Subject: servo axis for motion platforms

We are a small maker of servo axes and sell through dealers, mostly to builders of six-leg motion platforms. They need an AC servo motor with its own separate or attached drive, one set per leg. We expect to sell 3,000 sets a year.

Each axis gives 400 W from single-phase 220 V: 1.27 N m continuously at 3,000 rpm and 3.8 N m peak, in 40 °C air. The shaft carries 245 N sideways at the middle of its key and 74 N along its axis. Bearings should last 20,000 hours at that speed. Riders feel any ripple at crawling speed. Position must resolve to 0.05°. The platform homes after each power-up, and the leg screws hold the load when power is off.

The motor bolts to existing legs: 60 mm square flange, four 5.5 mm holes on a 70 mm circle, pilot 50 h7 x 3 mm. The shaft is 14 h6, its tip 30 mm from the flange, with a 5 x 5 x 20 key and an M5 thread in its end. Behind the flange there is 150 mm, and to the side 50 mm from the axis. The motor rides on the leg, so keep it under 1.6 kg. It gets splashed and dusty: IP65. Leads get torn, and a dealer must be able to change one without opening the motor.

The electronics may go in a cabinet, six side by side, each within 100 mm wide, 300 high and 210 deep without plugs. They must be silent, with no filters to clean. When the machine's stop contact opens, the axis must brake, and its torque must be off within half a second.

A set should cost us no more than 150 euros to make. Our trade is motor winding and electronics assembly. Our mould tools are plain two-part ones without side slides, and two fitters at one bench build everything.

# The design

**What one leg asks for**

1. **Load cases.** 1.27 N m x 314 rad/s = 399 W, continuously, in 40 °C air. The others are 3.8 N m peak, 245 N sideways 17 mm from the flange, and 74 N along the shaft.

2. **The drive stands apart from the motor.** A drive on the motor's back would save a lead. But its two bus capacitors are 35 mm across and 45 long, so however they lie they add at least 35 to a 132 mm motor, against 150 allowed. So the drive goes in the cabinet.

3. **No gears and no brake.** A smaller motor behind a 3:1 reducer would have to turn at 9,000 rpm, and would add backlash at every reversal and another unit to pay for. The leg screws hold the load, so a brake would only add cost and length.

**Smooth torque inside 60 mm**

4. **Twelve wound teeth round eight poles.** The stack is 44 mm long with a 32 mm bore; the rotor is 31 mm, which leaves a 0.5 mm gap. Rated torque asks for a shear of 1.27 / (2π x 0.016² x 0.044) = 18 kPa in the gap, a moderate figure without a fan. Each coil has 52 turns of 0.53 mm wire. I estimate 0.46 N m/A, so 2.8 A rated and about 9 A at peak. Hot copper loss is 3 x 2.8² x 1.9 Ω x 1.45 = 65 W.

5. **Two rows of magnets, 7.5° apart.** Cogging repeats 24 times a turn, every 15°, so half a period between the rows cancels most of it. Twisting the stator would do the same, but its slots would no longer take straight liners and a straight winding needle. The rotor sheet's poles sit 3.75° off its key tab; the second pack is turned over, so one die serves both.

6. **An extruded aluminium housing.** A die-cast one would need draft: 73 mm at 1.5° is 1.9 mm, most of the 2.5 mm wall at the flats. It would also need a large die, which the cost aim argues against. Steel would add about 57 cm³ x 5.15 g/cm³ = 0.29 kg and exceed the mass limit. The stator is 0.09 mm over the bore. At 150 °C the bore grows by 0.16 mm, so the stator drops in. A 2 mm dowel keys it.

**Carrying the hub and keeping water out**

7. **Bearings at both ends of the rotor.** With 80.4 mm between centres and the load 30.5 mm beyond the front one, the front bearing carries 245 x 110.9 / 80.4 = 338 N. A 6202, rated at about 7.6 kN, gives (7600 / 338)³ = 11,400 million turns, about 63,000 hours under the side load alone. A 6201 sits behind, clamped by a retainer plate. The front one floats under a wave washer of 66 N, so the shaft can grow as it warms.

8. **A seal at every joint.** Each shield's spigot carries a 1 mm O-ring in 0.8 mm of room. Flat gaskets of 1 mm close to 0.8 under the cover and outlets. A lip seal sits in a holder inside the pilot.

9. **Leads that plug in from outside.** Each lead ends in a keyed plug that passes through a window in the motor's side, under a moulded outlet with two screws. A crimped ring on the jacket lies between two ribs and takes the pull. The moulds have no slides, so the grommet's notch is open to the outlet's foot, with flanks leaning 4° where the mould halves shut. The outlets are 11.5 mm apart across the motor, and the encoder lead bends slightly aside to pass the power outlet.

10. **An incremental encoder.** 2,500 lines give 10,000 counts, or 0.036°. The platform homes anyway, so an absolute encoder would be money spent for nothing.

**Six silent drives in a row**

11. **Two main boards, stacked.** Side by side they would need 131 + 119 = 250 mm of depth, against 210; one above the other, 204 + 194 = 398 mm of height, against 300. Laid on its long edge, the power board alone would need 204 mm of depth, plus 4 for the plates and 13.5 for the terminals: 222 mm. Across the width lie a 21 mm heat sink, 8 mm spacers, the power board, 30 mm pillars, and the control board with its sockets. The capacitors stand beside the control board, whose outline leaves them free.

12. **The heat sink is the chassis.** Its fins stand upright on the drive's left side. Module and rectifier lose about 12 + 3 W; the fins offer 20 x 2 x 0.015 x 0.23 = 0.138 m². At 5 W/m²K that is a rise of 22 K without a fan, but gaps of 5.7 mm between fins 230 mm high may give only half that cooling. Front panel and back plate screw to this frame, and the cover screws to the two of them. The cover is one bent channel of 1 mm steel, cheaper than a moulded case.

13. **Stopping.** The stop contact opens an isolated input and the processor brakes the axis. After 0.2 s a separate timer shuts the gates off, whatever the processor does. Braking energy goes into a 100 Ω resistor on the heat sink.

**Making**

- Housing, heat sink: 6063-T6 extrusions, sawn and machined only where something fits.
- Shields, encoder cover: die-cast A380, drafted along the shaft; the cover's side window is milled.
- Stator and rotor sheets: stamped M400-50A, pegged together in the die.
- Shaft: C45, turned, milled and ground.
- Outlets, seal holder: moulded PA6-GF30, flame-retardant for the outlets. Shaft cap: LDPE.
- Front panel and back plate: 2 mm 5052, laser-cut and bent.
- Bought: bearings, seals, magnets, encoder, plugs, power module, capacitors, terminal blocks.

**Assembly**

1. Line and wind the stator, solder its connection board, then varnish it.
2. Press the dowel into the housing, heat the housing and drop the stator in.
3. Build and balance the rotor; press on the front bearing.
4. Clamp the rear bearing in its shield, set the shield on, and press the rotor in.
5. Add wave washer, front shield, four tie screws and circlip.
6. Fit and phase the encoder, then its cover. Plug in the leads, screw on the earth terminal and fit the outlets.
7. Fit seal holder, key and shaft cap.
8. Build the drive outward from the heat sink: back plate, power board, control board, cover, front.

To change a lead, undo the outlet's two screws, and for the power lead the earth screw too.

**Check against the brief**

The model that follows doesn't yet have the two changes asked for below, to leads and stop; both hold up its release.

- 400 W, 1.27 and 3.8 N m: to be tested. I estimate 130 °C in the winding on a 250 mm plate. The motor has no temperature sensor; the drive guards it by current and time, so a badly cooled mounting is the weak spot. The data sheet therefore asks dealers for a leg that cools as well as an aluminium plate of 250 x 250 x 6 mm; the plate itself would reach 125 mm from the axis, where there is room for 50. Before release the winding must be measured at full load on an existing leg and the drive's guard set by the result; a guard that holds the motor below 1.27 N m would miss the brief.
- Shaft loads: met; bending at the front bearing is 245 x 30.5 / 331 = 23 MPa. The collar's sharp corner may triple that to 70, against about 250 that C45 endures in rotating bending.
- 20,000 hours: met for bearing fatigue. The rear bearing, rated at about 6.8 kN, carries 0.56 x 93 + 2 x (74 + 91) = 382 N with the wave washer at its strongest, and lasts about 31,000 hours; the front one, at 0.56 x 338 + 2 x 91 = 371 N, about 48,000. Grease and lip seal are to be tested.
- Smoothness at crawling speed: to be tested.
- 0.05°: met, 0.036°.
- Flange, pilot and shaft: met; the shaft is 14 h6 over its last 26.5 mm, down to a shoulder 0.5 mm above the pilot.
- Room for the motor: met without its leads, 132 mm of 150 behind the flange and 44 of 50 to the side. The leads leave toward the flange, and the encoder's is drawn out to 56 mm; a way back inside the room, no tighter than they may bend, must be laid out before release.
- Motor under 1.6 kg: about 1.4 by estimate, to be weighed.
- IP65: to be tested.
- Lead changed without opening the motor: met.
- Leads that reach the cabinet: missed. They are only about 0.6 m long, so most cabinets need extensions. A joint out at the leg would put live forks in the splash, so both leads must run to the cabinet in one piece; the buyer has to give their length, and the encoder's 5 V must be checked over it.
- Drive size: met, 87 x 256 x 186 mm over screws and terminals.
- Silent, no filters: met; the temperature rise is to be tested with six in a row, and if it is too high the fins must grow into the 13 mm of width to spare. Long braking is the weak spot: the resistor's 0.63 A fuse passes 40 W, which would lift the heat sink by 80 K in all. So at 85 °C its thermistor makes the processor stop the axis. In 40 °C air that leaves 0.69 W/K x 45 K - 15 W = 16 W for steady braking, or nothing if the fins cool half as well; machines that brake more need an outer resistor, on the middle terminal block.
- Torque off in half a second: set to 0.2 s, to be tested. Whether the axis stands by then is open: from full speed 3.8 N m stops at most 3.8 x 0.2 / 314 = 0.0024 kg m². The buyer has to give the leg's inertia; a greater one needs a longer delay, within the half second.
- Safe stop for riders: missed. The timer is a single channel, not a certified safety function. People ride on these legs, so a second, independent channel must also shut the gates off, after the same delay so that the axis still brakes, and the two have to be assessed together as a timed safe stop 1 to IEC 61800-5-2; that costs room on the power board and a test house's fee. The second channel's circuit and its place on the board are still to be worked out.
- Homing at power-up: met. There is no separate control supply, so dropping the mains loses the count.
- Two-part moulds: met; no moulding needs a slide.
- Two fitters at one bench: to be tested. At 1,700 hours a year each, they have 3,400 / 3,000 = 1.1 hours for a set.
- 150 euros: not costed; parts and hours must be priced for 3,000 sets before release. The extruded housing, incremental encoder, shared rotor die and bent steel cover serve it.

design.py (build123d, millimetres) builds the pieces and their assembly, and ends with product, the parts list, where each made piece names the folder of its shop programs. Its other words: bodies: what moves as one, the first standing still; joins: how the copies of a body hold; joints: a tree, each at 0 in the pose drawn; loose: taken away before the rest moves; cables: drawn only; order: each copy with the way it comes from, and how far; show: about six seconds of the product at work; in_place: wound, tied or threaded where it sits; yearly: how many are made in a year; spec: the ratings, loads, sizes and flows of such a product; drives: what moves each axis; tools: tool points with their payload. Part 1 of 3:

FILE: design.py
from math import atan2, cos, degrees, radians, sin, sqrt, tan

from build123d import *


UP = (Align.CENTER, Align.CENTER, Align.MIN)
DOWN = (Align.CENTER, Align.CENTER, Align.MAX)
CUT = Mode.SUBTRACT
PITCH = {2: 0.4, 2.5: 0.45, 3: 0.5, 5: 0.8}
CLEAR = {2: 2.4, 2.5: 2.9, 3: 3.4}
LEAD_IN, EDGE_BREAK = 0.4, 0.3
WASHER_T = 0.4  # toothed washers, captive on their screws
BOARD_T = 1.6

# ---------------------------------------------------------------- motor: z from the back of its cover, outlets on +x
MOTOR_AT, MOTOR_TURN, KEY_TURN = (-128, 14.5, 0), 3, -95
FRAME, LOBE, BARREL, CORNER_R = 60, 19, 59.5, 4
REAR_Z, HOUSING_Z, FRONT_Z, FACE_Z = 37, 43, 116, 132
FLANGE_T, FIX_CIRCLE, FIX_D = 7, 70, 5.5  # standard 60 mm servo flange
PILOT_D, PILOT_H, RECESS_D, RECESS_DEPTH = 49.99, 3, 46, 4  # pilot 50 h7
TIE_AT, TIE_SINK, TIE_SINK_D = (25.7, -15.5), 4, 6
DRAFT_OUT, DRAFT_IN = 1.5, 3
BORE_FRONT, BORE_REAR, SPIGOT_PLAY, SPIGOT_H, SPIGOT_WALL = 55, 53, 0.04, 3.6, 2.5
CORD, GROOVE_W, GROOVE_DEPTH, GROOVE_FROM = 1, 1.4, 0.8, 0.8  # O-rings on the spigots
FRONT_BEARING, REAR_BEARING = (15, 35, 11), (12, 32, 10)  # 6202 and 6201
REAR_NIP = 0.15  # the rear bearing stands out of its seat, so that the retainer clamps the narrowest ring too
FRONT_BEARING_Z, REAR_BEARING_Z, WEB_HOLE, FLOAT_PLAY = 113, HOUSING_Z + REAR_NIP - REAR_BEARING[2], 21, 0.02
JOURNAL_GRIP = 0.005  # both journals k5, under bearings of C3 clearance
WAVE_T, WAVE_H, WAVE_FREE = 0.5, 1.5, 2.3  # 83 N/mm: 66 N of preload, 41 to 91 over the stack's tolerance
FRONT_POCKET, REAR_POCKET = (20.4, 24.3, 5, 12), (18.8, 23.3, 6, 4.5)  # radii, rib, depth
LOBE_CORE = (3.4, 10)  # cores out the lobes that have no tie screw
REAR_PILOT_D, REAR_PILOT_H, REAR_WEB_HOLE = 47.4, 6, 27
INNER_SCREW_R, RETAINER_TURNS, ENCODER_TURNS = 21, (120, 300), (60, 240)
RETAINER_T, RETAINER_D, RETAINER_EAR = 1.5, 35, 5.6
HOLDER_T, HOLDER_RIM, HOLDER_SCREW_R, HOLDER_TURNS, SEAL = 2, 1.2, 19.4, (150, 330), (15, 24, 5)
SEAL_NIP, SEAL_LEDGE = 0.2, (1.1, 1)  # the holder's ledge, wide and thick, presses the seal's rubber case on the shield
GATE_R, GATE_WELL = 19, (6, 0.8)  # two wells in the shield, across and deep, clear the stub of the gate on the holder's back either way round
GASKET_T, GASKET_GAP = 1, 0.8
COVER_LEN, COVER_WALL, COVER_EAR, COVER_NOTCH, COVER_DRAFT = REAR_Z - GASKET_GAP, 2.2, 2.5, 3.7, 1
COVER_SEAT, COVER_PAD = 29.1, 25.1  # the outlet's seat and the thick wall behind it
SCREW_LAND, COVER_TAP_DEPTH = 3.4, 6.6  # bosses press the gasket on the tie screws' holes; pads round the cover screws set its squeeze

STACK_Z, SHEET_T, SHEETS, TEETH, POLES = 60, 0.5, 88, 12, 8
STACK = SHEETS * SHEET_T
PEG_D, PEG_H, PEG_GRIP, PEGS, STATOR_PEG_R, ROTOR_PEG_R = 1.5, 0.25, 0.02, 4, 22.5, 10  # the dies stack the sheets, each peg in the next one's pit
SHRINK = 0.09  # the housing goes on at 150 C, and is still 0.03 tight at 110 C
STATOR_D, STATOR_BORE, STATOR_TURN = BORE_FRONT + SHRINK, 32, -7.5
TOOTH_W, SLOT_MOUTH, SHOE_X, SLOT_R = 4, 2, 17, 25.2  # the shoes' backs and the bottom, along a slot from the axis
PIN, PIN_AT, NOTCH_X, NOTCH_W = (2, 4), (-3.5, 62), 26.5, 2.1  # a dowel under the power outlet keys the stator behind its first tooth
LINER_T, LINER_OUT, LINER_GAP, WEDGE_W = 0.25, 2.5, 1.5, 4.4  # the liner stands out of the stack at both ends
BOBBIN_WALL, BOBBIN_R, BOBBIN_H, BOBBIN_PLAY = 1, 26.3, 7.5, 0.05
BOBBIN_SADDLE, SADDLE_R, BOBBIN_TIP_H = 3, 0.5, 5
COIL_U, NEEDLE_LANE, TURNS, WIRE_D, COIL_OHMS = 17.5, 1.5, 52, 0.53, 0.47  # 18.6 mm2 a side beside the lane, filled to 76% with the enamel
STAR_D, STAR_BORE, STAR_T, STAR_PAD_R, STAR_PAD_TURN, STAR_PAD_D = 52.4, 24, 1, 23.6, 3.5, 1.6
STAR_Z = STACK_Z - BOBBIN_H - STAR_T
PHASE_HEADER, PHASE_HEADER_X = (12, 4.6, 10), 13.4  # wide, high and long; it hangs under the board
PHASE_PIN_X, PHASE_PIN_D, PHASE_PIN_LEN, PHASE_HOLE, PHASE_YS = 14.6, 0.8, 7, 1, (-3, 0, 3)
CONTACT_D, CONTACT_LEN = 2, 8  # they end 6 inside the plug's back
PHASE_PLUG, PHASE_PLUG_X, PHASE_WINDOW, WINDOW_R = (9.8, 3.6, 14), 16.9, (10.6, 5), 1.5
PHASE_AT, EARTH_AT = (2.5, STAR_Z - PHASE_HEADER[1] / 2), (10.8, 47.8)  # y and z on the housing's flat, under the power outlet
EARTH_TURN, TAG_T, TAG_BEND, TAG_LEN = 27, 0.8, 25, (3.5, 4.5)  # the ring terminal's barrel is bent up toward the lead

ROTOR_D, ROTOR_BORE, RIB_W, RIB_H, TAB_W, TAB_H = 24.2, 16, 1, 0.7, 2.9, 1
MAGNET_T, MAGNET_ARC, MAGNET_ROWS, GLUE = 3, 39, 2, 0.05
SKEW = 7.5  # between the two rows of magnets: half a period of the cogging, which cancels it
SLEEVE_D, SLEEVE_WALL, RING_T, RING_D, RING_EDGE, RING_RECESS = 31, 0.3, 2, 30.34, 0.3, (22, 0.4)
SHAFT_D, SHAFT_OUT, KEY_W, KEY_LEN, KEYWAY_DEPTH, KEY_Z = 13.995, 30, 5, 20, 3, 149  # 14 h6, key DIN 6885 A 5 x 5 x 20
KEYWAY_W = 4.97  # P9
STUB_D, STUB_Z, JOURNAL_Z, SEAT_D, COLLAR_D = 7.98, 12, 29.5, 15.96, 20
CLIP_GROOVE_D, CLIP_GROOVE_W, CLIP_T, TAB_GROOVE = 11.5, 1.1, 1, (3, 1.2)  # DIN 471
TIP_TAP, STUB_TAP = (5, 10), (3, 8)  # thread and depth
COLLAR_Z, TIP_Z = STACK_Z + STACK + RING_T, FACE_Z + SHAFT_OUT
SHOULDER_Z, SHOULDER_EDGE = FACE_Z + PILOT_H + 0.5, 0.1  # a hub that is pushed home stops here, clear of all that stands still
TAB_GROOVE_ZS = (HOUSING_Z - 0.7, COLLAR_Z - 1.7)
CAP_WALL, CAP_LEN, CAP_RIM_D, CAP_RIM_H, CAP_GRIP, CAP_DRAFT = 1.4, 28.2, 21, 2, 13.8, 0.34
CAP_MOUTH = (15.4, 1.9)  # passes over the shoulder
ENCODER_D, ENCODER_Z, ENCODER_H, HUB_D = 35, 9, 19.5, 14
SPRING_PLATE_T, SPRING_RING, SPRING_EAR_W, SPRING_GAP = 0.3, (28, 34), 5.5, 1.2  # the ring floats clear of the shield: 9 N/mm along the shaft
ENCODER_PLUG, ENCODER_PLUG_X, ENCODER_PLUG_Z, ENCODER_WINDOW = (10.6, 4.4, 14), 16.5, 11.5, (11.8, 5.8)

OUTLET, OUTLET_WALL, OUTLET_SCREW, OUTLET_DRAFT = (24, 22), 1.6, (-1, 8.5), 1
OUTLET_CORES = ((-8.6, -4.6), (2.6, 10))
POWER_OUTLET_AT, POWER_OUTLET_H, POWER_OUTLET_SHELF = (4.5, 55), 13.2, 10  # y and z on the motor
ENCODER_OUTLET_AT, ENCODER_OUTLET_H, ENCODER_OUTLET_SHELF = (-7, 16.5), 12.2, 7.5
LEAD_D, LEAD_H, GROMMET_HOLE, GROMMET_D, CHANNEL_W, CHANNEL_H = 6, 5.3, 7.6, 9, 10.4, 10.4
GROMMET_NECK, GROMMET_IN = 8, 2.7  # the neck is squeezed 20%
SHUT_OFF = 4  # lean of the grommet's notch, where the halves of the mould shut on each other
LEAD_RING, LEAD_RING_X, TRAP_RIB, TRAP_PLAY = (8, 3), 6.2, 1.2, 0.15  # a hexagonal ring, crimped on the jacket, lies between two ribs
OUTLET_BOSS_R = 2.8

PLUG_AT, PLUG_TURN = (-168.5, -65, 0), -4
HOOD_LEN, HOOD_W, HOOD_WAIST, HOOD_TAIL, HOOD_T, HOOD_SCREW = 36, 31, 22, 18, 15, (6, 29.5)
FORK_SLEEVE_D, FORK_SLEEVE_LEN, FORK_LEN = 5.5, 11, 10
LEAD_END, CORE_D, MARKER_D, MARKER_LEN, MARKERS_FROM = (-217, -17.5, 7), 1.7, 2.8, 5, (7, 13.5, 7, 7)
FORKS = [((-198, -37, 17), -20), ((-198, -37, 10.2), -30), ((-196, -31.5, 2.75), -48), ((-209, -34.4, 2.75), -75)]  # mouth and heading

# ---------------------------------------------------------------- drive: origin at the lower left corner of its front
WIDTH, DEPTH, HEIGHT, EAR = 84, 172, 230, 13
PLATE_T, CASE_T, BEND_R = 2, 1, 2
LEAN = degrees(atan2(EAR, DEPTH - PLATE_T))
FIN_H, FIN_ROOT, FIN_TIP, FIN_PITCH, FINS, END_RIB, BASE_T = 15, 2.4, 1.6, 7.7, 20, 3, 6
SINK_X, SINK_LEN = FIN_H + BASE_T, DEPTH - 2 * PLATE_T
EDGE_SCREW_X, EDGE_SCREW_ZS, SINK_HEAD_D, EDGE_TAP_DEPTH = FIN_H + BASE_T / 2, (31, 115, 199), 6, 8
MOUNT_SLOT_W, MOUNT_SLOT_DEPTH, MOUNT_SPAN = 5.5, 10, 45
CASE_X = WIDTH - PLATE_T
LEDGE_W, LEDGE_DEPTH = 3, CASE_T + 0.3  # a rebate in each end of the heat sink carries the cover's free edge
CASE_EDGE = SINK_X - LEDGE_W + 0.4
FRONT_LIP, REAR_TAB, REAR_TAB_INSET, RELIEF = 18, 18, 4, 2
SIDE_SCREW_YS, SIDE_SCREW_ZS, CLINCH_HOLE = (12, 160), (15, 215), 4.2
VENT, VENT_PITCH, VENT_Y0 = (9, 3.6), 9.5, 15.7
VENT_ROWS = {38: range(15), 51: (0, 1, 11, 12, 13, 14), 64: range(11, 15)}
SIDE_VENT, SIDE_VENT_ZS = (40, 3.6), (55, 175)
PORT_X, PORT_W, JACK_YS, JACK_W, HEADER_Y, HEADER_W = 69.3, 15, (33.5, 106), 14, 69.5, 48
WINDOW_AT, WINDOW = (54.5, 201.5), (41.5, 12)
BUTTONS = [(40.2 + 10 * k, 189.5) for k in range(4)] + [(71, 164.5)]
LAMPS = [(45.7, 183.2), (64.2, 183.2), (70, 157.7), (76, 157.7)]
BUTTON_D, BUTTON_LEN, LAMP_D, PANEL_PLAY = 3.5, 13, 2, 0.45
BLOCK_X, BLOCK_ZS, BLOCK_W, POLE_PITCH, BARRIER_T = 32.5, (151, 100.5, 33), 16, 9.5, 1.5
BLOCK_LEN, BLOCK_BASE, BLOCK_OUT, BLOCK_IN, POLE_PIN_Y = 4 * POLE_PITCH + BARRIER_T, 7, 13.5, 4, 10
BLOCK_FOOT = (6, 8.5)  # behind the panel it stands on the board, high and long
POLES_AT = [POLE_PITCH * (1.5 - k) for k in range(4)]
SHELL_E, SHELL_A = (16.3, 25, 30.8), (24.7, 33.3, 39.1)  # IEC 60807 D-sub shells: mouth, screws, flange
DSUB_H, DSUB_MOUTH_H, DSUB_OUT, POST_D, POST_H, POST_HOLE, JACK_SCREW_LEN = 12.5, 7.9, 6, 2.85, 4.75, 4, 11.5
DSUB_CUT = (3, 2.7)  # cut-out over the socket's mouth, so that the plug's shell passes the panel
SOCKETS = [(133, SHELL_A), (90, SHELL_E), (52.5, SHELL_E)]

# Boards: u runs back from the front
SPACER_H, PILLAR_H, STUD_H, FILM_T = 8, 30, 10, 0.5
POWER_X = SINK_X + SPACER_H
CONTROL_X = POWER_X + BOARD_T + PILLAR_H
DSUB_X = CONTROL_X + BOARD_T + DSUB_H / 2
POWER_OUTLINE = [(4, 8), (135, 8), (135, 212), (20, 212), (20, 174), (4, 174)]
CONTROL_OUTLINE = [(3.2, 32), (51, 32), (51, 51), (122, 51), (122, 226), (22, 226), (22, 192), (38, 192), (38, 153), (3.2, 153)]
DISPLAY_OUTLINE = [(44, 154.5), (79.5, 154.5), (79.5, 210.5), (24, 210.5), (24, 178), (44, 178)]
GAP = {k: round(DEPTH / 2 + FIN_PITCH * k, 1) for k in range(-10, 11)}  # screws go into the heat sink between two fins
PILLARS = [(GAP[k], v) for v in (66, 204) for k in (-7, 4)]
POWER_SCREWS = [(GAP[-9], 23.5), (GAP[-9], 126), (GAP[1], 12)]  # all are earthed: the last keeps its clearance from the capacitors' live cans
STUDS = [(28.5, 201.5), (49, 161), (75, 175)]
BOARD_HOLE, ACCESS_D, FILM_HOLE = 3.2, 7, 7
MODULE_AT, MODULE, MODULE_SPAN, MODULE_ROWS = (GAP[-3], 136), (22, 44.4, 5.4), 38.4, 25.2  # SDIP-25L
MODULE_LOGIC = [s - 20.75 for s in (0, 2.35, 5.95, 8.3, 10.65, 14.25, 16.6, 20.2, 22.55, 24.9, 28.5, 30.85, 34.45, 36.8, 39.15, 41.5)]
MODULE_POWER = [s - 20.75 for s in (41.45, 36.75, 32.05, 27.35, 20.85, 14.35, 9.65, 4.95, 0.25)]
MODULE_PINS = [(MODULE_ROWS / 2, s, 0.8) for s in MODULE_LOGIC] + [(-MODULE_ROWS / 2, s, 1.5) for s in MODULE_POWER]  # u, v, hole
BRIDGE_AT, BRIDGE, BRIDGE_PINS = (GAP[-2], 49.5), (20, 30, 4.6), [(-14, s, 1.5) for s in (12.5, 2.5, -5, -12.5)]  # GBJ
CAPACITORS_AT, CAPACITOR, CAPACITOR_PINS = [(75, 27.5), (113.5, 27.5)], (35, 45), [(0, -5, 2), (0, 5, 2)]
RESISTOR_AT, RESISTOR, RESISTOR_FEET = ((GAP[7] + GAP[10]) / 2, 110), (14.2, 49, 14.8), [(s * 10.7, s * 19.85) for s in (-1, 1)]  # HS50
RESISTOR_TAGS, RESISTOR_PLUG_AT, RESISTOR_PLUG_PINS = 72, (22, 86), [(0, 3.96, 1.7), (0, -3.96, 1.7)]
SENSOR_AT, SENSOR_LEN, SENSOR_PLUG_AT, SENSOR_PLUG_PINS = (GAP[8], 165), 16, (128, 201), [(0, 1.25, 1), (0, -1.25, 1)]  # a thermistor on the heat sink
SOCKET_PEG_U, SOCKET_PEG_D, JACK_PEG_V, JACK_PEG_SPAN, JACK_PEG_D = 8.14, 3.2, 222.5, 12, 2.3
BUS_HEADER_POWER, BUS_HEADER_CONTROL, PANEL_HEADER_CONTROL, PANEL_HEADER_DISPLAY = (124, 176), (112, 176), (52, 172), (60, 172)
BUS_WAYS, PANEL_WAYS, IDC_H, IDC_PLUG_H = 20, 8, 9, 14
DISPLAY_AT, DISPLAY = (58, 201.5), (30, 14, 7.2)
PORT_TOP = HEIGHT - CASE_T - 0.3
MODULE_SCREWS = [(MODULE_AT[0], MODULE_AT[1] + s * MODULE_SPAN / 2) for s in (-1, 1)]
RESISTOR_SCREWS = [(RESISTOR_AT[0] + u, RESISTOR_AT[1] + v) for u, v in RESISTOR_FEET]
SINK_TAPS = PILLARS + POWER_SCREWS + MODULE_SCREWS + [BRIDGE_AT, SENSOR_AT] + RESISTOR_SCREWS


def polar(r, angle):
    return r * cos(radians(angle)), r * sin(radians(angle))


def turned(point, angle):
    c, s = cos(radians(angle)), sin(radians(angle))
    return point[0] * c - point[1] * s, point[0] * s + point[1] * c


def shifted(points, by):
    return [(p[0] + by[0], p[1] + by[1], *p[2:]) for p in points]


FIX_HOLES = [polar(FIX_CIRCLE / 2, 45 + 90 * k) for k in range(4)]
TIES = [turned(TIE_AT, 90 * k) for k in range(4)]
COVER_SCREWS = [(x, -y) for x, y in TIES]
HOLDER_SCREWS = [polar(HOLDER_SCREW_R, a) for a in HOLDER_TURNS]
GATE_WELLS = [polar(GATE_R, a - 90) for a in HOLDER_TURNS]
RETAINER_SCREWS = [polar(INNER_SCREW_R, a) for a in RETAINER_TURNS]
ENCODER_SCREWS = [polar(INNER_SCREW_R, a) for a in ENCODER_TURNS]
TAG_BARREL = Pos(TAG_LEN[0] + 0.7, 0, 0.2) * Rot(0, -TAG_BEND, 0) * Pos(0, 0, 1.6)  # the start of its axis, which runs along x
PHASE_PINS = [(PHASE_PIN_X, PHASE_AT[0] + y) for y in PHASE_YS]
TOOTH_TURNS = [STATOR_TURN + 360 / TEETH * k for k in range(TEETH)]
STATOR_PEGS = [polar(STATOR_PEG_R, a) for a in TOOTH_TURNS[1::TEETH // PEGS]]
ROTOR_PEGS = [polar(ROTOR_PEG_R, 360 / PEGS * (k + 0.5)) for k in range(PEGS)]
OUTLET_SCREWS = [(OUTLET_SCREW[0], s * OUTLET_SCREW[1]) for s in (-1, 1)]
HOLDER_TAP_DEPTH, INNER_TAP_DEPTH = 4.4, 6.2
POLE_PINS = [[(POLE_PIN_Y, z + p, 1.8) for p in POLES_AT] for z in BLOCK_ZS]
TOP_VENTS = [(x, VENT_Y0 + VENT_PITCH * k) for x, row in VENT_ROWS.items() for k in row]
BOTTOM_VENTS = [(x, VENT_Y0 + VENT_PITCH * k) for x in VENT_ROWS for k in range(15)]
SIDE_VENTS = [(VENT_Y0 + VENT_PITCH * k, z) for z in SIDE_VENT_ZS for k in range(1, 14)]
PORTS = [(JACK_YS[0], JACK_W), (HEADER_Y, HEADER_W), (JACK_YS[1], JACK_W)]


# ---------------------------------------------------------------- shared sketches
def screw_corners(side, r):
    """The four corners that lie beyond a line r inside the cover screws (side 1) or the tie screws (side -1)."""
    with BuildSketch(mode=Mode.PRIVATE) as corners:
        for k in range(4):
            with Locations(Rot(0, 0, 90 * k) * Pos(TIE_AT[0] + 10, side * (10 - TIE_AT[1]))):
                RectangleRounded(20 + 2 * r, 20 + 2 * r, r - 0.1)
    return corners.sketch


def frame_outline(inset=0.0, notched=False):
    """The motor's section: four flats, with the corners cut back to the barrel for the fixing bolts."""
    with BuildSketch(mode=Mode.PRIVATE) as outline:
        Rectangle(FRAME - 2 * inset, 2 * (LOBE - inset))
        Rectangle(2 * (LOBE - inset), FRAME - 2 * inset)
        Circle(BARREL / 2 - inset)
        if notched:  # room for the heads of the cover screws
            add(screw_corners(1, COVER_NOTCH + inset), mode=CUT)
        corners = [v for v in outline.vertices() if is_corner(outline.sketch, v)]
        fillet(corners, 1.5)
    return outline.sketch


def is_corner(sketch, vertex):
    ways = [e.tangent_at(t) for e in sketch.edges() for t in (0, 1) if (e.position_at(t) - Vector(vertex)).length < 1e-5]
    return abs(ways[0].dot(ways[1])) < 0.99


def pockets(inner, outer, rib, depth, turn, stock=0.0):
    """Six cored pockets round a bearing hub, with ribs between them; they rise from z = 0."""
    with BuildPart(mode=Mode.PRIVATE) as cores:
        with BuildSketch(Plane.XY.offset(-stock)) as outline:
            Circle(outer)
            Circle(inner, mode=CUT)
            with PolarLocations(0, 3, turn, 180):
                Rectangle(FRAME, rib, mode=CUT)
            fillet(outline.vertices(), 1.5)
        extrude(amount=depth + stock, taper=DRAFT_IN)
        fillet(cores.edges().group_by(Axis.Z)[-1], 0.8)
    return cores.part


def core_pin(d, depth, stock=0.0):
    """A tapered pin of a casting die, d across at z = 0."""
    slope = tan(radians(DRAFT_IN))
    return Pos(0, 0, -stock) * Solid.make_cone(d / 2 + stock * slope, d / 2 - depth * slope, depth + stock)


def spigot_profile(bore, root, way):
    """Half section of a shield's spigot with its O-ring groove and lead-in."""
    r, groove, inner = (bore - SPIGOT_PLAY) / 2, bore / 2 - GROOVE_DEPTH, bore / 2 - SPIGOT_WALL
    steps = [(inner, 0), (r, 0), (r, GROOVE_FROM), (groove, GROOVE_FROM), (groove, GROOVE_FROM + GROOVE_W), (r, GROOVE_FROM + GROOVE_W),
             (r, SPIGOT_H - LEAD_IN), (r - LEAD_IN, SPIGOT_H), (inner, SPIGOT_H)]
    return [(x, root + way * z) for x, z in steps]


def section(points):
    """A half section, to be revolved about z."""
    with BuildSketch(mode=Mode.PRIVATE) as half:
        with BuildLine():
            Polyline(*points, close=True)
        make_face()
    return Plane.XZ * half.sketch


def slot_room(inset=0.0):
    """One stator slot behind the shoes of its teeth, symmetric about x."""
    with BuildSketch(mode=Mode.PRIVATE) as room:
        Circle(SLOT_R - inset)
        with Locations((SHOE_X + inset, 0)):
            Rectangle(FRAME, FRAME, align=(Align.MIN, Align.CENTER), mode=Mode.INTERSECT)
        with Locations(*[Rot(0, 0, side * 180 / TEETH) for side in (-1, 1)]):
            Rectangle(FRAME, TOOTH_W + 2 * inset, mode=CUT)
        add(room.faces().sort_by(Axis.X)[-1], mode=Mode.REPLACE)
    return room.sketch


def slot_outline():
    """The slot with its mouth."""
    with BuildSketch(mode=Mode.PRIVATE) as outline:
        add(slot_room())
        with Locations((SHOE_X, 0)):
            Rectangle(4, SLOT_MOUTH)
    return outline.sketch


def keyed_outline(plug, play=0.0):
    """The section of a lead's plug: two corners are cut off, so that it goes in one way only."""
    with BuildSketch(mode=Mode.PRIVATE) as outline:
        Rectangle(plug[0] + 2 * play, plug[1] + 2 * play)
        chamfer(outline.vertices().group_by(Axis.Y)[0], 1)
    return outline.sketch


def u_outline(width, lean=SHUT_OFF):
    """Across an outlet: round over the lead, and open toward the foot."""
    x, rise = polar(width / 2, lean)
    foot = x + (LEAD_H + rise) * tan(radians(lean))
    with BuildSketch(mode=Mode.PRIVATE) as outline:
        with BuildLine():
            Polyline((-x, LEAD_H + rise), (-foot, 0), (foot, 0), (x, LEAD_H + rise))
            CenterArc((0, LEAD_H), width / 2, lean, 180 - 2 * lean)
        make_face()
    return outline.sketch


def outlet_bosses():
    """Round the two screws of an outlet, out to its wall."""
    with BuildSketch(mode=Mode.PRIVATE) as bosses:
        with Locations(*[(x, y + (2 if y > 0 else -2)) for x, y in OUTLET_SCREWS]):
            SlotCenterToCenter(4, 2 * OUTLET_BOSS_R, rotation=90)
    return bosses.sketch


def d_outline(length, height, r):
    """The trapezoid of a D-sub shell, its length along x."""
    with BuildSketch(mode=Mode.PRIVATE) as outline:
        Trapezoid(length + 0.8, height, 80)
        fillet(outline.vertices(), r)
    return outline.sketch


# ---------------------------------------------------------------- motor casing
def make_front_shield():
    """Origin on the mounting face."""
    foot, hub = FRONT_Z - FACE_Z, FRONT_BEARING_Z - FACE_Z
    seat, floor = (FRONT_BEARING[1] + FLOAT_PLAY) / 2, hub + FRONT_BEARING[2] + WAVE_H
    with BuildPart() as shield:
        with BuildSketch(Plane.XY.offset(-FLANGE_T)):
            RectangleRounded(FRAME, FRAME, CORNER_R)
        extrude(amount=FLANGE_T, taper=DRAFT_OUT)
        chamfer(shield.faces().sort_by(Axis.Z)[-1].edges(), EDGE_BREAK)
        with BuildSketch(Plane.XY.offset(-FLANGE_T)):
            add(frame_outline())
        extrude(amount=foot + FLANGE_T, taper=DRAFT_OUT)
        revolve(section([(0, 0), (PILOT_D / 2, 0), (PILOT_D / 2, PILOT_H - LEAD_IN), (PILOT_D / 2 - LEAD_IN, PILOT_H), (0, PILOT_H)]), Axis.Z)
        revolve(section(spigot_profile(BORE_FRONT, foot, -1)), Axis.Z)
        with Locations((0, 0, foot)):
            Cylinder(BORE_FRONT / 2 - SPIGOT_WALL, foot - hub, align=DOWN)
        revolve(section([(0, PILOT_H), (RECESS_D / 2 + EDGE_BREAK, PILOT_H), (RECESS_D / 2, PILOT_H - EDGE_BREAK), (RECESS_D / 2, -RECESS_DEPTH), (WEB_HOLE / 2, -RECESS_DEPTH),
                         (WEB_HOLE / 2, floor), (seat, floor), (seat, hub + LEAD_IN), (seat + LEAD_IN, hub), (0, hub)]), Axis.Z, mode=CUT)
        with Locations((0, 0, hub)):
            add(pockets(*FRONT_POCKET, 30), mode=CUT)
        with Locations(*[(x, y, foot) for x, y in COVER_SCREWS]):
            add(core_pin(*LOBE_CORE), mode=CUT)
        with Locations(*FIX_HOLES):
            CounterSinkHole(FIX_D / 2, FIX_D / 2 + EDGE_BREAK, FLANGE_T, 90)
        with Locations(*TIES):
            CounterBoreHole(CLEAR[3] / 2, TIE_SINK_D / 2, TIE_SINK, depth=-foot)
            CounterSinkHole(TIE_SINK_D / 2, TIE_SINK_D / 2 + EDGE_BREAK, TIE_SINK, 90)
        with Locations(*[(x, y, -RECESS_DEPTH) for x, y in HOLDER_SCREWS]):
            Cylinder(1, HOLDER_TAP_DEPTH, align=DOWN, mode=CUT)
        with Locations(*[(x, y, -RECESS_DEPTH) for x, y in GATE_WELLS]):
            Cylinder(GATE_WELL[0] / 2, GATE_WELL[1], align=DOWN, mode=CUT)
    return shield.part


def make_housing():
    """Origin on its rear end. The stator stops on the step between the two bores."""
    length, step = FRONT_Z - HOUSING_Z, STACK_Z - HOUSING_Z
    front, rear = BORE_FRONT / 2, BORE_REAR / 2
    with BuildPart() as housing:
        with BuildSketch():
            add(frame_outline())
            with Locations(*TIES):
                Circle(CLEAR[3] / 2, mode=CUT)
        extrude(amount=length)
        revolve(section([(0, 0), (rear + LEAD_IN, 0), (rear, 2 * LEAD_IN), (rear, step), (front, step), (front, length - 2 * LEAD_IN),
                         (front + LEAD_IN, length), (0, length)]), Axis.Z, mode=CUT)
        y, z = POWER_OUTLET_AT
        with BuildSketch(Plane.YZ.offset(FRAME / 2)):
            with Locations(*[(y + across, z + along - HOUSING_Z) for along, across in OUTLET_SCREWS]):
                Circle(1)
            window, earth, pin = shifted([PHASE_AT, EARTH_AT, PIN_AT], (0, -HOUSING_Z))
            with Locations(window):
                RectangleRounded(*PHASE_WINDOW, WINDOW_R)
            with Locations(earth):
                Circle(1.25)
            with Locations(pin):  # reamed H7
                Circle(PIN[0] / 2)
        extrude(amount=-9, mode=CUT)
    return housing.part


def make_rear_shield():
    """Origin on the face under the cover's gasket."""
    length, seat, floor = HOUSING_Z - REAR_Z, REAR_BEARING[1] / 2, REAR_BEARING_Z - REAR_Z
    with BuildPart() as shield:
        with BuildSketch(Plane.XY.offset(length)):
            add(frame_outline())
        extrude(amount=-length, taper=DRAFT_OUT)
        revolve(section(spigot_profile(BORE_REAR, length, 1)), Axis.Z)
        revolve(section([(0, 0), (REAR_PILOT_D / 2, 0), (REAR_PILOT_D / 2, LEAD_IN - REAR_PILOT_H), (REAR_PILOT_D / 2 - LEAD_IN, -REAR_PILOT_H), (0, -REAR_PILOT_H)]), Axis.Z)
        revolve(section([(0, -REAR_PILOT_H), (REAR_WEB_HOLE / 2, -REAR_PILOT_H), (REAR_WEB_HOLE / 2, floor), (seat, floor),
                         (seat, length - LEAD_IN), (seat + LEAD_IN, length), (0, length)]), Axis.Z, mode=CUT)
        with Locations(Pos(0, 0, length) * Rot(180, 0, 0)):
            add(pockets(*REAR_POCKET, 0), mode=CUT)
        with Locations(*TIES, *COVER_SCREWS):
            Cylinder(1.5, length, align=UP, mode=CUT)
        with Locations(*[(x, y, length) for x, y in RETAINER_SCREWS]):
            Cylinder(1.25, INNER_TAP_DEPTH, align=DOWN, mode=CUT)
        with Locations(*[(x, y, -REAR_PILOT_H) for x, y in ENCODER_SCREWS]):
            Cylinder(1.25, INNER_TAP_DEPTH, align=UP, mode=CUT)
    return shield.part


def cover_casting(stock=0.0):
    """The encoder cover up to its joint face, or as cast with stock on that face."""
    with BuildPart(mode=Mode.PRIVATE) as cover:
        with BuildSketch(Plane.XY.offset(COVER_LEN + stock)):
            add(frame_outline(notched=True))
        extrude(amount=-COVER_LEN - stock, taper=COVER_DRAFT)
        chamfer(cover.faces().sort_by(Axis.Z)[0].edges(), 0.6)
        with BuildSketch(Plane.XY.offset(COVER_LEN + stock)):
            add(frame_outline())
        extrude(amount=-COVER_EAR - stock, taper=COVER_DRAFT)
        with BuildSketch(Plane.XY.offset(COVER_LEN + stock)) as room:
            add(frame_outline(COVER_WALL, notched=True))
            with Locations((COVER_PAD, 0)):
                Rectangle(10, FRAME, align=(Align.MIN, Align.CENTER), mode=CUT)
            add(screw_corners(-1, SCREW_LAND), mode=CUT)
            fillet([v for v in room.vertices() if is_corner(room.sketch_local, v)], 1.5)
        extrude(amount=COVER_WALL - COVER_LEN - stock, taper=1.8, mode=CUT)
        fillet(cover.faces().filter_by(Plane.XY).sort_by(Axis.Z)[1].edges(), 0.6)
    return cover.part


def make_encoder_cover():
    with BuildPart() as cover:
        add(cover_casting())
        with BuildSketch(Plane.XY.offset(COVER_LEN)):
            add(frame_outline())
            add(screw_corners(1, SCREW_LAND), mode=Mode.INTERSECT)
        extrude(amount=GASKET_GAP)
        with Locations(*[(x, y, REAR_Z) for x, y in COVER_SCREWS]):
            Cylinder(CLEAR[3] / 2, COVER_EAR + GASKET_GAP, align=DOWN, mode=CUT)
        with Locations((COVER_SEAT, 0, 0)):  # a flat seat for the outlet
            Box(2, FRAME, COVER_LEN - COVER_EAR, align=(Align.MIN, Align.CENTER, Align.MIN), mode=CUT)
        y, z = ENCODER_OUTLET_AT
        with BuildSketch(Plane.YZ.offset(COVER_SEAT)):
            with Locations((y, ENCODER_PLUG_Z)):
                RectangleRounded(*ENCODER_WINDOW, WINDOW_R)
            with Locations(*[(y + across, z + along) for along, across in OUTLET_SCREWS]):
                Circle(1)
        extrude(amount=-COVER_TAP_DEPTH, mode=CUT)
    return cover.part


def make_cover_gasket():
    with BuildPart() as gasket:
        with BuildSketch():
            add(frame_outline(0.1, notched=True))
            Circle(REAR_PILOT_D / 2 + 0.2, mode=CUT)
        extrude(amount=GASKET_T)
    return gasket.part


def make_bearing_retainer():
    with BuildPart() as retainer:
        with BuildSketch() as plate:
            Circle(RETAINER_D / 2)
            SlotOverall(2 * INNER_SCREW_R + RETAINER_EAR, RETAINER_EAR, rotation=RETAINER_TURNS[0])
            Circle(REAR_WEB_HOLE / 2, mode=CUT)
            with Locations(*RETAINER_SCREWS):
                Circle(CLEAR[2.5] / 2, mode=CUT)
        extrude(amount=RETAINER_T)
    return retainer.part


def holder_room():
    """The seal's seat, entered from the back, and the hole in the ledge over it."""
    bore, depth = SEAL[1] / 2, SEAL[2] - SEAL_NIP
    ledge, top = bore - SEAL_LEDGE[0], depth + SEAL_LEDGE[1]
    with BuildPart(mode=Mode.PRIVATE) as room:
        revolve(section([(0, 0), (bore + LEAD_IN, 0), (bore, LEAD_IN), (bore - 0.05, depth), (ledge + 0.05, depth), (ledge, top), (0, top)]), Axis.Z)
    return room.part


def make_seal_holder():
    with BuildPart() as holder:
        r, hub = RECESS_D / 2 - 0.15, SEAL[1] / 2 + 2
        top, hub_top = RECESS_DEPTH + PILOT_H - 0.1, SEAL[2] - SEAL_NIP + SEAL_LEDGE[1]
        revolve(section([(0, 0), (r, 0), (r - 0.08, top), (r - HOLDER_RIM + 0.1, top), (r - HOLDER_RIM, HOLDER_T + 0.4), (r - HOLDER_RIM - 0.2, HOLDER_T), (hub + 1, HOLDER_T), (hub + 0.1, HOLDER_T + 0.9),
                         (hub, hub_top - 0.6), (hub - 0.6, hub_top), (0, hub_top)]), Axis.Z)
        add(holder_room(), mode=CUT)
        with Locations(*HOLDER_SCREWS):
            Cylinder(CLEAR[2] / 2, HOLDER_T, align=UP, mode=CUT)
    return holder.part


def ring_trap():
    """Two ribs across the lead, and between them a pocket that holds its ring against pull, push and twist."""
    width, length = (s + 2 * TRAP_PLAY for s in LEAD_RING)
    with BuildPart(mode=Mode.PRIVATE) as trap:
        with BuildSketch(Plane.XY.shift_origin((LEAD_RING_X, 0, 0))):
            Rectangle(length + 2 * TRAP_RIB, width + 2 * TRAP_RIB)
        extrude(amount=POWER_OUTLET_H, taper=-OUTLET_DRAFT / 2)
        with BuildSketch(Plane.XY.shift_origin((LEAD_RING_X, 0, 0))):
            Rectangle(length, width)
        extrude(amount=POWER_OUTLET_H, taper=OUTLET_DRAFT / 2, mode=CUT)
        with BuildSketch(Plane.YZ):
            add(u_outline(LEAD_D + 2 * TRAP_PLAY, OUTLET_DRAFT))
        extrude(amount=OUTLET[0] / 2, mode=CUT)
    return trap.part


def outlet_room(shelf):
    """The hollow of an outlet: a channel for the lead, cored corners beside the screw bosses, and a notch for the grommet."""
    length, width = (s - 2 * OUTLET_WALL for s in OUTLET)
    with BuildPart(mode=Mode.PRIVATE) as room:
        with BuildSketch():
            RectangleRounded(length, width, 1)
            add(outlet_bosses(), mode=CUT)
        extrude(amount=shelf - OUTLET_WALL, taper=OUTLET_DRAFT)
        with BuildSketch():
            RectangleRounded(length, CHANNEL_W, 1)
        extrude(amount=CHANNEL_H, taper=OUTLET_DRAFT)
        chamfer(room.faces().sort_by(Axis.Z)[-1].edges(), 0.6)
        with BuildSketch(Plane.YZ.offset(OUTLET[0] / 2)):
            add(u_outline(GROMMET_HOLE))
        extrude(amount=-2 * OUTLET_WALL)
        add(ring_trap(), mode=CUT)
    return room.part


def power_outlet_room():
    """Cored up under the shoulders too, before and behind the screws."""
    edge, crown = OUTLET[1] / 2 - OUTLET_WALL - 0.3, POWER_OUTLET_H - OUTLET_WALL - 0.2
    with BuildPart(mode=Mode.PRIVATE) as room:
        for start, end in OUTLET_CORES:
            with BuildSketch():
                with Locations(((start + end) / 2, 0)):
                    RectangleRounded(end - start, 2 * edge, 0.8)
            extrude(amount=crown, taper=OUTLET_DRAFT)
        with BuildSketch(Plane.YZ):
            Polygon((-edge - 1, 0), (edge + 1, 0), (edge + 1, crown - 3.2), (edge - 2.2, crown), (2.2 - edge, crown), (-edge - 1, crown - 3.2), align=None)
        extrude(amount=OUTLET[0], both=True, mode=Mode.INTERSECT)
        add(ring_trap(), mode=CUT)
        add(outlet_room(POWER_OUTLET_SHELF))
    return room.part


def outlet_holes(shelf):
    with BuildPart(mode=Mode.PRIVATE) as screws:
        with Locations(*OUTLET_SCREWS):
            Cone(CLEAR[2] / 2 + 0.1, CLEAR[2] / 2, shelf, align=UP)
    return screws.part


def make_power_outlet():
    """Origin on its foot; the lead leaves along +x."""
    with BuildPart() as outlet:
        with BuildSketch():
            RectangleRounded(*OUTLET, 1.5)
        extrude(amount=POWER_OUTLET_H, taper=OUTLET_DRAFT)
        with BuildSketch(Plane.YZ):  # sloping shoulders
            Polygon((-12, 0), (12, 0), (12, POWER_OUTLET_H - 4.5), (7.5, POWER_OUTLET_H), (-7.5, POWER_OUTLET_H), (-12, POWER_OUTLET_H - 4.5), align=None)
        extrude(amount=OUTLET[0], both=True, mode=Mode.INTERSECT)
        with BuildSketch(Plane.XZ) as side:  # rounded tail
            with Locations((-OUTLET[0] / 2 - 0.1, -1)):
                Rectangle(OUTLET[0] + 1, POWER_OUTLET_H + 1.1, align=(Align.MIN, Align.MIN))
            fillet(side.vertices().group_by(Axis.Y)[-1].sort_by(Axis.X)[0], 5)
        extrude(amount=OUTLET[1], both=True, mode=Mode.INTERSECT)
        with BuildSketch(Plane.XY.offset(POWER_OUTLET_H)):
            with Locations(*[(x, y + (2 if y > 0 else -2)) for x, y in OUTLET_SCREWS]):
                SlotOverall(8.8, 4.8, rotation=90)
        extrude(amount=POWER_OUTLET_SHELF - POWER_OUTLET_H, taper=OUTLET_DRAFT, mode=CUT)
        add(power_outlet_room(), mode=CUT)
        add(outlet_holes(POWER_OUTLET_SHELF), mode=CUT)
    return outlet.part


def make_encoder_outlet():
    with BuildPart() as outlet:
        with BuildSketch():
            RectangleRounded(*OUTLET, 1.5)
        extrude(amount=ENCODER_OUTLET_H, taper=OUTLET_DRAFT)
        half = [(12, 0), (12, ENCODER_OUTLET_SHELF), (6.45, ENCODER_OUTLET_SHELF), (6.3, ENCODER_OUTLET_H - 1.6), (4.7, ENCODER_OUTLET_H)]
        with BuildSketch(Plane.YZ):  # a ridge over the lead, a shelf for each screw
            Polygon(*half, *[(-y, z) for y, z in half[::-1]], align=None)
        extrude(amount=OUTLET[0], both=True, mode=Mode.INTERSECT)
        add(outlet_room(ENCODER_OUTLET_SHELF), mode=CUT)
        add(outlet_holes(ENCODER_OUTLET_SHELF), mode=CUT)
    return outlet.part


def make_outlet_gasket():  # squeezed to its gap by 0.07 N m on the two screws, which their patches lock
    with BuildPart() as gasket:
        with BuildSketch():
            RectangleRounded(*OUTLET, 1.5)
            RectangleRounded(OUTLET[0] - 4, OUTLET[1] - 4, 1, mode=CUT)
            add(outlet_bosses())
            RectangleRounded(*OUTLET, 1.5, mode=Mode.INTERSECT)
            with Locations(*OUTLET_SCREWS):
                Circle(CLEAR[2] / 2, mode=CUT)
        extrude(amount=GASKET_T)
    return gasket.part


def make_grommet():
    """Origin as the outlet's. Its D-shaped neck fills the notch down to the gasket."""
    bore, rim, face = LEAD_D / 2, GROMMET_D / 2, OUTLET[0] / 2 - 0.05
    inner = [(bore, -GROMMET_IN), (rim, -GROMMET_IN), (rim, -OUTLET_WALL - 0.1), (bore, -OUTLET_WALL - 0.1)]
    outer = [(bore, 0), (rim, 0), (rim, 1), (bore + 0.6, 2.5), (bore, 2.5)]
    with BuildPart() as grommet:
        with BuildSketch(Plane.YZ.offset(face)):
            add(u_outline(GROMMET_NECK))
            with Locations((0, LEAD_H)):
                Circle(bore, mode=CUT)
        extrude(amount=-OUTLET_WALL - 0.1)
        for flange in (inner, outer):
            revolve(Pos(face, 0, LEAD_H) * Rot(0, 90, 0) * section(flange), Axis((0, 0, LEAD_H), (1, 0, 0)))
    return grommet.part


def make_lead_ring():
    """As crimped."""
    with BuildPart() as ring:
        with BuildSketch(Plane.YZ):
            RegularPolygon(LEAD_RING[0] / 2, 6, major_radius=False, rotation=30)
            Circle(LEAD_D / 2, mode=CUT)
        extrude(amount=LEAD_RING[1] / 2, both=True)
    return ring.part


def make_lead_plug(plug, contacts=()):
    """Origin on its nose."""
    with BuildPart() as body:
        with BuildSketch(Plane.YZ):
            add(keyed_outline(plug))
            for y in contacts:
                with Locations((y, 0)):
                    Circle(CONTACT_D / 2, mode=CUT)
        extrude(amount=plug[2])
    return body.part


# ---------------------------------------------------------------- stator
def make_stator_lamination():
    with BuildPart() as lamination:
        with BuildSketch():
            Circle(STATOR_D / 2)
            Circle(STATOR_BORE / 2, mode=CUT)
            with PolarLocations(0, TEETH, STATOR_TURN + 180 / TEETH):
                add(slot_outline(), mode=CUT)
            with Locations((NOTCH_X, PIN_AT[0])):
                Rectangle(PIN[1], NOTCH_W, align=(Align.MIN, Align.CENTER), mode=CUT)
        extrude(amount=SHEET_T)
        with Locations(*STATOR_PEGS):
            Cylinder((PEG_D + PEG_GRIP) / 2, SHEET_T + PEG_H, align=UP)
            Cylinder(PEG_D / 2, PEG_H, align=UP, mode=CUT)
    return lamination.part


def make_slot_liner():
    """Folded aramid paper round the whole slot, the backs of the shoes too; origin at the middle of the stack."""
    with BuildPart() as liner:
        with BuildSketch():
            add(slot_room())
            add(slot_room(LINER_T), mode=CUT)
            with Locations((SHOE_X, 0)):
                Rectangle(2, LINER_GAP, mode=CUT)
        extrude(amount=STACK / 2 + LINER_OUT, both=True)
    return liner.part


def make_slot_wedge():
    """Aramid paper folded to a T: its wings shut the liner's mouth, and its doubled stem parts the two phases in the needle's lane."""
    with BuildPart() as wedge:
        with BuildSketch():
            with Locations((SHOE_X + LINER_T, 0)):
                Rectangle(LINER_T, WEDGE_W, align=(Align.MIN, Align.CENTER))
                Rectangle(SLOT_R - SHOE_X - 2 * LINER_T - 0.05, 2 * LINER_T, align=(Align.MIN, Align.CENTER))
        extrude(amount=STACK / 2 + LINER_OUT, both=True)
    return wedge.part


def saddle_cores():
    """Under each saddle of the insulator: they keep its walls even, and clear the pegs of the last sheet."""
    with BuildPart(mode=Mode.PRIVATE) as cores:
        with BuildSketch():
            with PolarLocations((COIL_U + SLOT_R) / 2, TEETH):
                RectangleRounded(SLOT_R - COIL_U - BOBBIN_WALL, TOOTH_W - 2 * BOBBIN_WALL, 0.5)
        extrude(amount=BOBBIN_SADDLE - BOBBIN_WALL, taper=1)
    return cores.part


def make_tooth_insulator():
    """A ring on the end of the stack, with a saddle on each tooth. The liners stand between the saddles, and locate it."""
    width, tip = TOOTH_W - 2 * BOBBIN_PLAY, STATOR_BORE / 2 + 0.3
    with BuildPart(mode=Mode.PRIVATE) as saddle:
        with BuildSketch():
            with Locations((tip, 0)):
                Rectangle(BOBBIN_R - BOBBIN_WALL / 2 - tip, width, align=(Align.MIN, Align.CENTER))
        extrude(amount=BOBBIN_TIP_H, taper=0.5)
        with Locations((COIL_U - 0.1, 0, BOBBIN_SADDLE)):
            Box(SLOT_R, TOOTH_W, BOBBIN_TIP_H, align=(Align.MIN, Align.CENTER, Align.MIN), mode=CUT)
        fillet(saddle.faces().filter_by(Plane.XY).sort_by(Axis.Z)[1].edges().sort_by(SortBy.LENGTH)[-2:], SADDLE_R)
    with BuildPart() as insulator:
        with BuildSketch():
            Circle(BOBBIN_R)
            Circle(BOBBIN_R - BOBBIN_WALL, mode=CUT)
        extrude(amount=BOBBIN_H, taper=0.5)
        with PolarLocations(0, TEETH):
            add(saddle.part)
        add(saddle_cores(), mode=CUT)
    return insulator.part


def make_coil():
    """Wound tight on the liners of one tooth, up to the needle's lane; origin at the middle of the stack."""
    width, height, back, half = TOOTH_W + 2 * LINER_T, STACK + 2 * BOBBIN_SADDLE, SLOT_R - LINER_T, radians(180 / TEETH)
    with BuildPart() as coil:
        for u in (COIL_U, back):
            build = u * tan(half) - NEEDLE_LANE / 2 / cos(half) - width / 2
            with BuildSketch(Plane.YZ.offset(u)):
                RectangleRounded(width + 2 * build, height + 2 * build, SADDLE_R + build)
        loft(ruled=True)
        Cylinder(back, 2 * STACK, rotation=(0, 0, 180), mode=Mode.INTERSECT)
        # Its two ends, down to their solder on the board. On the two coils beside the header they are bent aside
        with Locations(*[(*polar(STAR_PAD_R, side * STAR_PAD_TURN), -STACK / 2 - BOBBIN_H) for side in (-1, 1)]):
            Cylinder(WIRE_D / 2, BOBBIN_H, align=UP)
            Cone(STAR_PAD_D / 2, WIRE_D / 2, 0.5, align=UP)
        with BuildSketch(Plane.YZ):
            RectangleRounded(width, height, SADDLE_R)
        extrude(amount=SLOT_R, mode=CUT)
    return coil.part


def make_connection_board():
    with BuildPart() as board:
        with BuildSketch():
            Circle(STAR_D / 2)
            Circle(STAR_BORE / 2, mode=CUT)
            with Locations(*PHASE_PINS):
                Circle(PHASE_HOLE / 2, mode=CUT)
        extrude(amount=STAR_T)
    return board.part


def make_phase_header():
    """Origin on its back, the mouth toward +x."""
    with BuildPart() as header:
        with BuildSketch(Plane.YZ):
            Rectangle(*PHASE_HEADER[:2])
        extrude(amount=PHASE_HEADER[2])
        with BuildSketch(Plane.YZ.offset(PHASE_PLUG_X - PHASE_HEADER_X)):
            add(keyed_outline(PHASE_PLUG, 0.03))
        extrude(amount=PHASE_HEADER[2], mode=CUT)
        with Locations(*[(PHASE_PIN_X - PHASE_HEADER_X, y) for y in PHASE_YS]):
            add(make_phase_pin(), mode=CUT)
    return header.part


def make_phase_pin():
    """Origin in its bend: one leg goes up through the board, the other into the plug."""
    r = PHASE_PIN_D / 2
    with BuildPart() as pin:
        with Locations((0, 0, -r - 0.1)):
            Cylinder(r + 0.05, r + PHASE_HEADER[1] / 2 + STAR_T + 1, align=UP)
        Cylinder(r, PHASE_PIN_LEN, rotation=(0, 90, 0), align=UP)
    return pin.part


def make_stator_pin():  # ISO 2338 m6
    with BuildPart() as pin:
        Cylinder(PIN[0] / 2, PIN[1], align=UP)
        chamfer(pin.edges().filter_by(GeomType.CIRCLE), 0.2)
    return pin.part


# ---------------------------------------------------------------- rotor
def shaft_steps():
    """Diameter and motor z of the end of each step, from the encoder's stub to the tip."""
    return [(STUB_D, JOURNAL_Z), (REAR_BEARING[0] + JOURNAL_GRIP, HOUSING_Z + REAR_NIP), (SEAT_D, COLLAR_Z), (COLLAR_D, FRONT_BEARING_Z), (FRONT_BEARING[0] + JOURNAL_GRIP, SHOULDER_Z), (SHAFT_D, TIP_Z)]


def make_shaft():
    """Origin on its rear end, keyways toward +x."""
    outline, start = [(0, 0)], 0
    for k, (d, end) in enumerate(shaft_steps()):
        r, end, edge = d / 2, end - STUB_Z, SHOULDER_EDGE if end == SHOULDER_Z else LEAD_IN
        outline += [(r - LEAD_IN, start), (r, start + LEAD_IN)] if k <= 3 else [(r, start)]
        outline += [(r, end - edge), (r - edge, end)] if k >= 3 else [(r, end)]
        start = end
    with BuildPart() as shaft:
        revolve(section(outline + [(0, start)]), Axis.Z)
        with BuildSketch(Plane.XY.offset(REAR_BEARING_Z - STUB_Z)):  # circlip groove
            Circle(REAR_BEARING[0])
            Circle(CLIP_GROOVE_D / 2, mode=CUT)
        extrude(amount=-CLIP_GROOVE_W, mode=CUT)
        with BuildSketch(Plane.YZ.offset(SHAFT_D / 2 - KEYWAY_DEPTH)):
            with Locations((0, KEY_Z - STUB_Z)):
                SlotOverall(KEY_LEN, KEYWAY_W, rotation=90)
        extrude(amount=KEY_W, mode=CUT)
        with BuildSketch(Plane.YZ.offset(SEAT_D / 2 - TAB_GROOVE[1])):  # takes the tabs of the laminations
            with Locations((0, sum(TAB_GROOVE_ZS) / 2 - STUB_Z)):
                SlotCenterToCenter(TAB_GROOVE_ZS[1] - TAB_GROOVE_ZS[0], TAB_GROOVE[0], rotation=90)
        extrude(amount=TAB_GROOVE[1] + 0.1, mode=CUT)
        Cylinder(STUB_TAP[0] / 2, STUB_TAP[1], align=UP, mode=CUT)
        with Locations((0, 0, start)):
            Cylinder(TIP_TAP[0] / 2, TIP_TAP[1], align=DOWN, mode=CUT)
    return shaft.part

def make_rotor_lamination():
    """The poles are turned half the skew from the key tab, so a second pack that is turned over gives the whole of it."""
    with BuildPart() as lamination:
        with BuildSketch():
            Circle(ROTOR_D / 2)
            with PolarLocations(ROTOR_D / 2, POLES, 180 / POLES + SKEW / 2):
                Rectangle(2 * RIB_H, RIB_W)
            Circle(ROTOR_BORE / 2, mode=CUT)
            with Locations((ROTOR_BORE / 2, 0)):
                Rectangle(2 * TAB_H, TAB_W)
        extrude(amount=SHEET_T)
        with Locations(*ROTOR_PEGS):
            Cylinder((PEG_D + PEG_GRIP) / 2, SHEET_T + PEG_H, align=UP)
            Cylinder(PEG_D / 2, PEG_H, align=UP, mode=CUT)
    return lamination.part


def make_magnet():
    with BuildPart() as magnet:
        with BuildSketch(Plane.XZ.rotated((0, 0, -MAGNET_ARC / 2))):
            with Locations((ROTOR_D / 2 + GLUE, 0)):
                Rectangle(MAGNET_T, STACK / MAGNET_ROWS, align=(Align.MIN, Align.MIN))
        revolve(axis=Axis.Z, revolution_arc=MAGNET_ARC)
    return magnet.part


def make_balancing_ring():
    """The recess in its upper face clears the pegs of the last sheet."""
    r, bore, c = RING_D / 2, ROTOR_BORE / 2, RING_EDGE
    recess, floor = RING_RECESS[0] / 2, RING_T - RING_RECESS[1]
    with BuildPart() as ring:
        revolve(section([(bore + c, 0), (r - c, 0), (r, c), (r, RING_T - c), (r - c, RING_T), (recess + RING_RECESS[1], RING_T), (recess, floor),
                         (bore + c, floor), (bore, floor - c), (bore, c)]), Axis.Z)
    return ring.part


def make_tube(bore, outside, length):
    with BuildPart() as tube:
        Cylinder(outside / 2, length, align=UP)
        Cylinder(bore / 2, length, align=UP, mode=CUT)
    return tube.part


def make_rotor_sleeve():
    return make_tube(SLEEVE_D - 2 * SLEEVE_WALL, SLEEVE_D, STACK + 2 * RING_T)


def make_key():
    with BuildPart() as key:
        with BuildSketch(Plane.YZ):
            SlotOverall(KEY_LEN, KEY_W, rotation=90)
        extrude(amount=KEY_W)
    return key.part


def cap_outline(wall):
    """Round the shaft and its key."""
    with BuildSketch(mode=Mode.PRIVATE) as outline:
        Circle(CAP_GRIP / 2 + wall)
        with Locations((4, 0)):
            RectangleRounded(2 * (SHAFT_D / 2 - KEYWAY_DEPTH + KEY_W + 0.15 + wall - 4), KEY_W + 0.4 + 2 * wall, 0.4 + wall)
    return outline.sketch


def cap_room():
    """Origin on the inside of the cap's crown, where the shaft stretches it by 0.2; it opens toward the mouth."""
    with BuildPart(mode=Mode.PRIVATE) as room:
        for z, wall in ((-CAP_LEN, CAP_DRAFT), (0, 0)):
            with BuildSketch(Plane.XY.offset(z)):
                add(cap_outline(wall))
        loft(ruled=True)
        with Locations((0, 0, -CAP_LEN)):
            Cone(CAP_MOUTH[0] / 2 + 0.1, CAP_MOUTH[0] / 2, CAP_MOUTH[1], align=UP)
    return room.part


def make_shaft_cap():
    with BuildPart() as cap:
        for z, wall in ((-CAP_LEN, CAP_WALL + CAP_DRAFT), (CAP_WALL - 0.6, CAP_WALL), (CAP_WALL, CAP_WALL - 0.6)):
            with BuildSketch(Plane.XY.offset(z)):
                add(cap_outline(wall))
        loft(ruled=True)
        with Locations((0, 0, -CAP_LEN)):
            Cone(CAP_RIM_D / 2, CAP_RIM_D / 2 - 0.4, CAP_RIM_H, align=UP)
        add(cap_room(), mode=CUT)
    return cap.part


# ---------------------------------------------------------------- bought parts of the motor
def ball_track(bearing):
    """The room that the balls sweep."""
    return Pos(0, 0, bearing[2] / 2) * Solid.make_torus((bearing[0] + bearing[1]) / 4, 2.9)


def make_inner_ring(bearing):
    with BuildPart() as ring:
        add(make_tube(bearing[0], bearing[0] + 6.4, bearing[2]))
        chamfer(ring.edges().filter_by(GeomType.CIRCLE).group_by(SortBy.RADIUS)[0], 0.4)
        add(ball_track(bearing), mode=CUT)
    return ring.part


def make_outer_ring(bearing):  # with its balls and seals
    with BuildPart() as ring:
        add(make_tube(bearing[0] + 6.8, bearing[1], bearing[2]))
        chamfer(ring.edges().filter_by(GeomType.CIRCLE).group_by(SortBy.RADIUS)[-1], 0.3)
        add(ball_track(bearing))
    return ring.part


def make_wave_washer():
    """Three waves, WAVE_FREE high when free."""
    with BuildPart() as washer:
        for k in range(3):
            for step in range(9):
                with BuildSketch(Plane.XZ.rotated((0, 0, 120 * k + 15 * step))):
                    with Locations((15.9, WAVE_H / 2 - (WAVE_H + 0.2 - WAVE_T) / 2 * cos(radians(45 * step)))):
                        Rectangle(2.6, WAVE_T)
            loft(ruled=True)
    return washer.part


def make_circlip():  # DIN 471 12 x 1
    with BuildPart() as clip:
        with BuildSketch():
            with Locations((-0.4, 0)):
                Circle(7.5)
            with Locations((7.4, -2), (7.4, 2)):
                Circle(1.7)
                Circle(0.85, mode=CUT)
            Circle(CLIP_GROOVE_D / 2, mode=CUT)
            Rectangle(12, 0.8, align=(Align.MIN, Align.CENTER), mode=CUT)
        extrude(amount=CLIP_T)
    return clip.part


def make_o_ring(bore):
    with BuildPart() as ring:
        Torus((bore + CORD) / 2, CORD / 2)
    return ring.part


def make_shaft_seal():
    lip, r, h = SEAL[0] / 2 - 0.15, SEAL[1] / 2 + 0.15, SEAL[2]
    with BuildPart() as seal:
        revolve(section([(r, 0), (r, h - 0.3), (r - 0.3, h), (lip + 0.3, h), (lip + 0.8, h - 1.5), (lip, 1.5), (lip + 0.8, 0.5), (lip + 2, 0.5), (lip + 2, h - 1.2), (r - 1.3, h - 1.2), (r - 1.3, 0)]), Axis.Z)
    return seal.part


def make_encoder_body():
    """With its socket and its spring plate: a ring that is fast to the body at two pads, and has two cranked ears a quarter turn from them.
    Origin on the ears' seat."""
    seat = REAR_Z - REAR_PILOT_H
    top, under, bend = ENCODER_Z + ENCODER_H - seat, -SPRING_GAP - SPRING_PLATE_T, SPRING_RING[1] / 2
    crank = [(bend - 1, under), (bend, under), (bend + SPRING_GAP, -SPRING_PLATE_T), (INNER_SCREW_R + SPRING_EAR_W / 2, -SPRING_PLATE_T)]
    with BuildPart() as encoder:
        with Locations((0, 0, top)):
            Cylinder(ENCODER_D / 2, ENCODER_H, align=DOWN)
            with PolarLocations(sum(SPRING_RING) / 4, 2, ENCODER_TURNS[0] + 90):
                Box(2.6, 4, under - top, align=UP)
        with BuildSketch(Plane.XY.offset(under)):
            Circle(SPRING_RING[1] / 2)
            Circle(SPRING_RING[0] / 2, mode=CUT)
        extrude(amount=SPRING_PLATE_T)
        for turn in ENCODER_TURNS:
            with BuildSketch(Plane.XZ.rotated((0, 0, turn))):
                Polygon(*crank, *[(x, z + SPRING_PLATE_T) for x, z in crank[::-1]], align=None)
            extrude(amount=SPRING_EAR_W / 2, both=True)
        with Locations(*ENCODER_SCREWS):
            Cylinder(CLEAR[2.5] / 2, SPRING_PLATE_T, align=DOWN, mode=CUT)
        socket = Plane.YZ.offset(ENCODER_PLUG_X).shift_origin((ENCODER_PLUG_X, ENCODER_OUTLET_AT[0], ENCODER_PLUG_Z - seat))
        with Locations(socket):
            Box(ENCODER_PLUG[0] + 1.4, ENCODER_PLUG[1] + 1.4, 8)
        with BuildSketch(socket):
            add(keyed_outline(ENCODER_PLUG, 0.03))
        extrude(amount=ENCODER_PLUG[2], mode=CUT)
        Cylinder(HUB_D / 2 + 0.05, 60, mode=CUT)
    return encoder.part
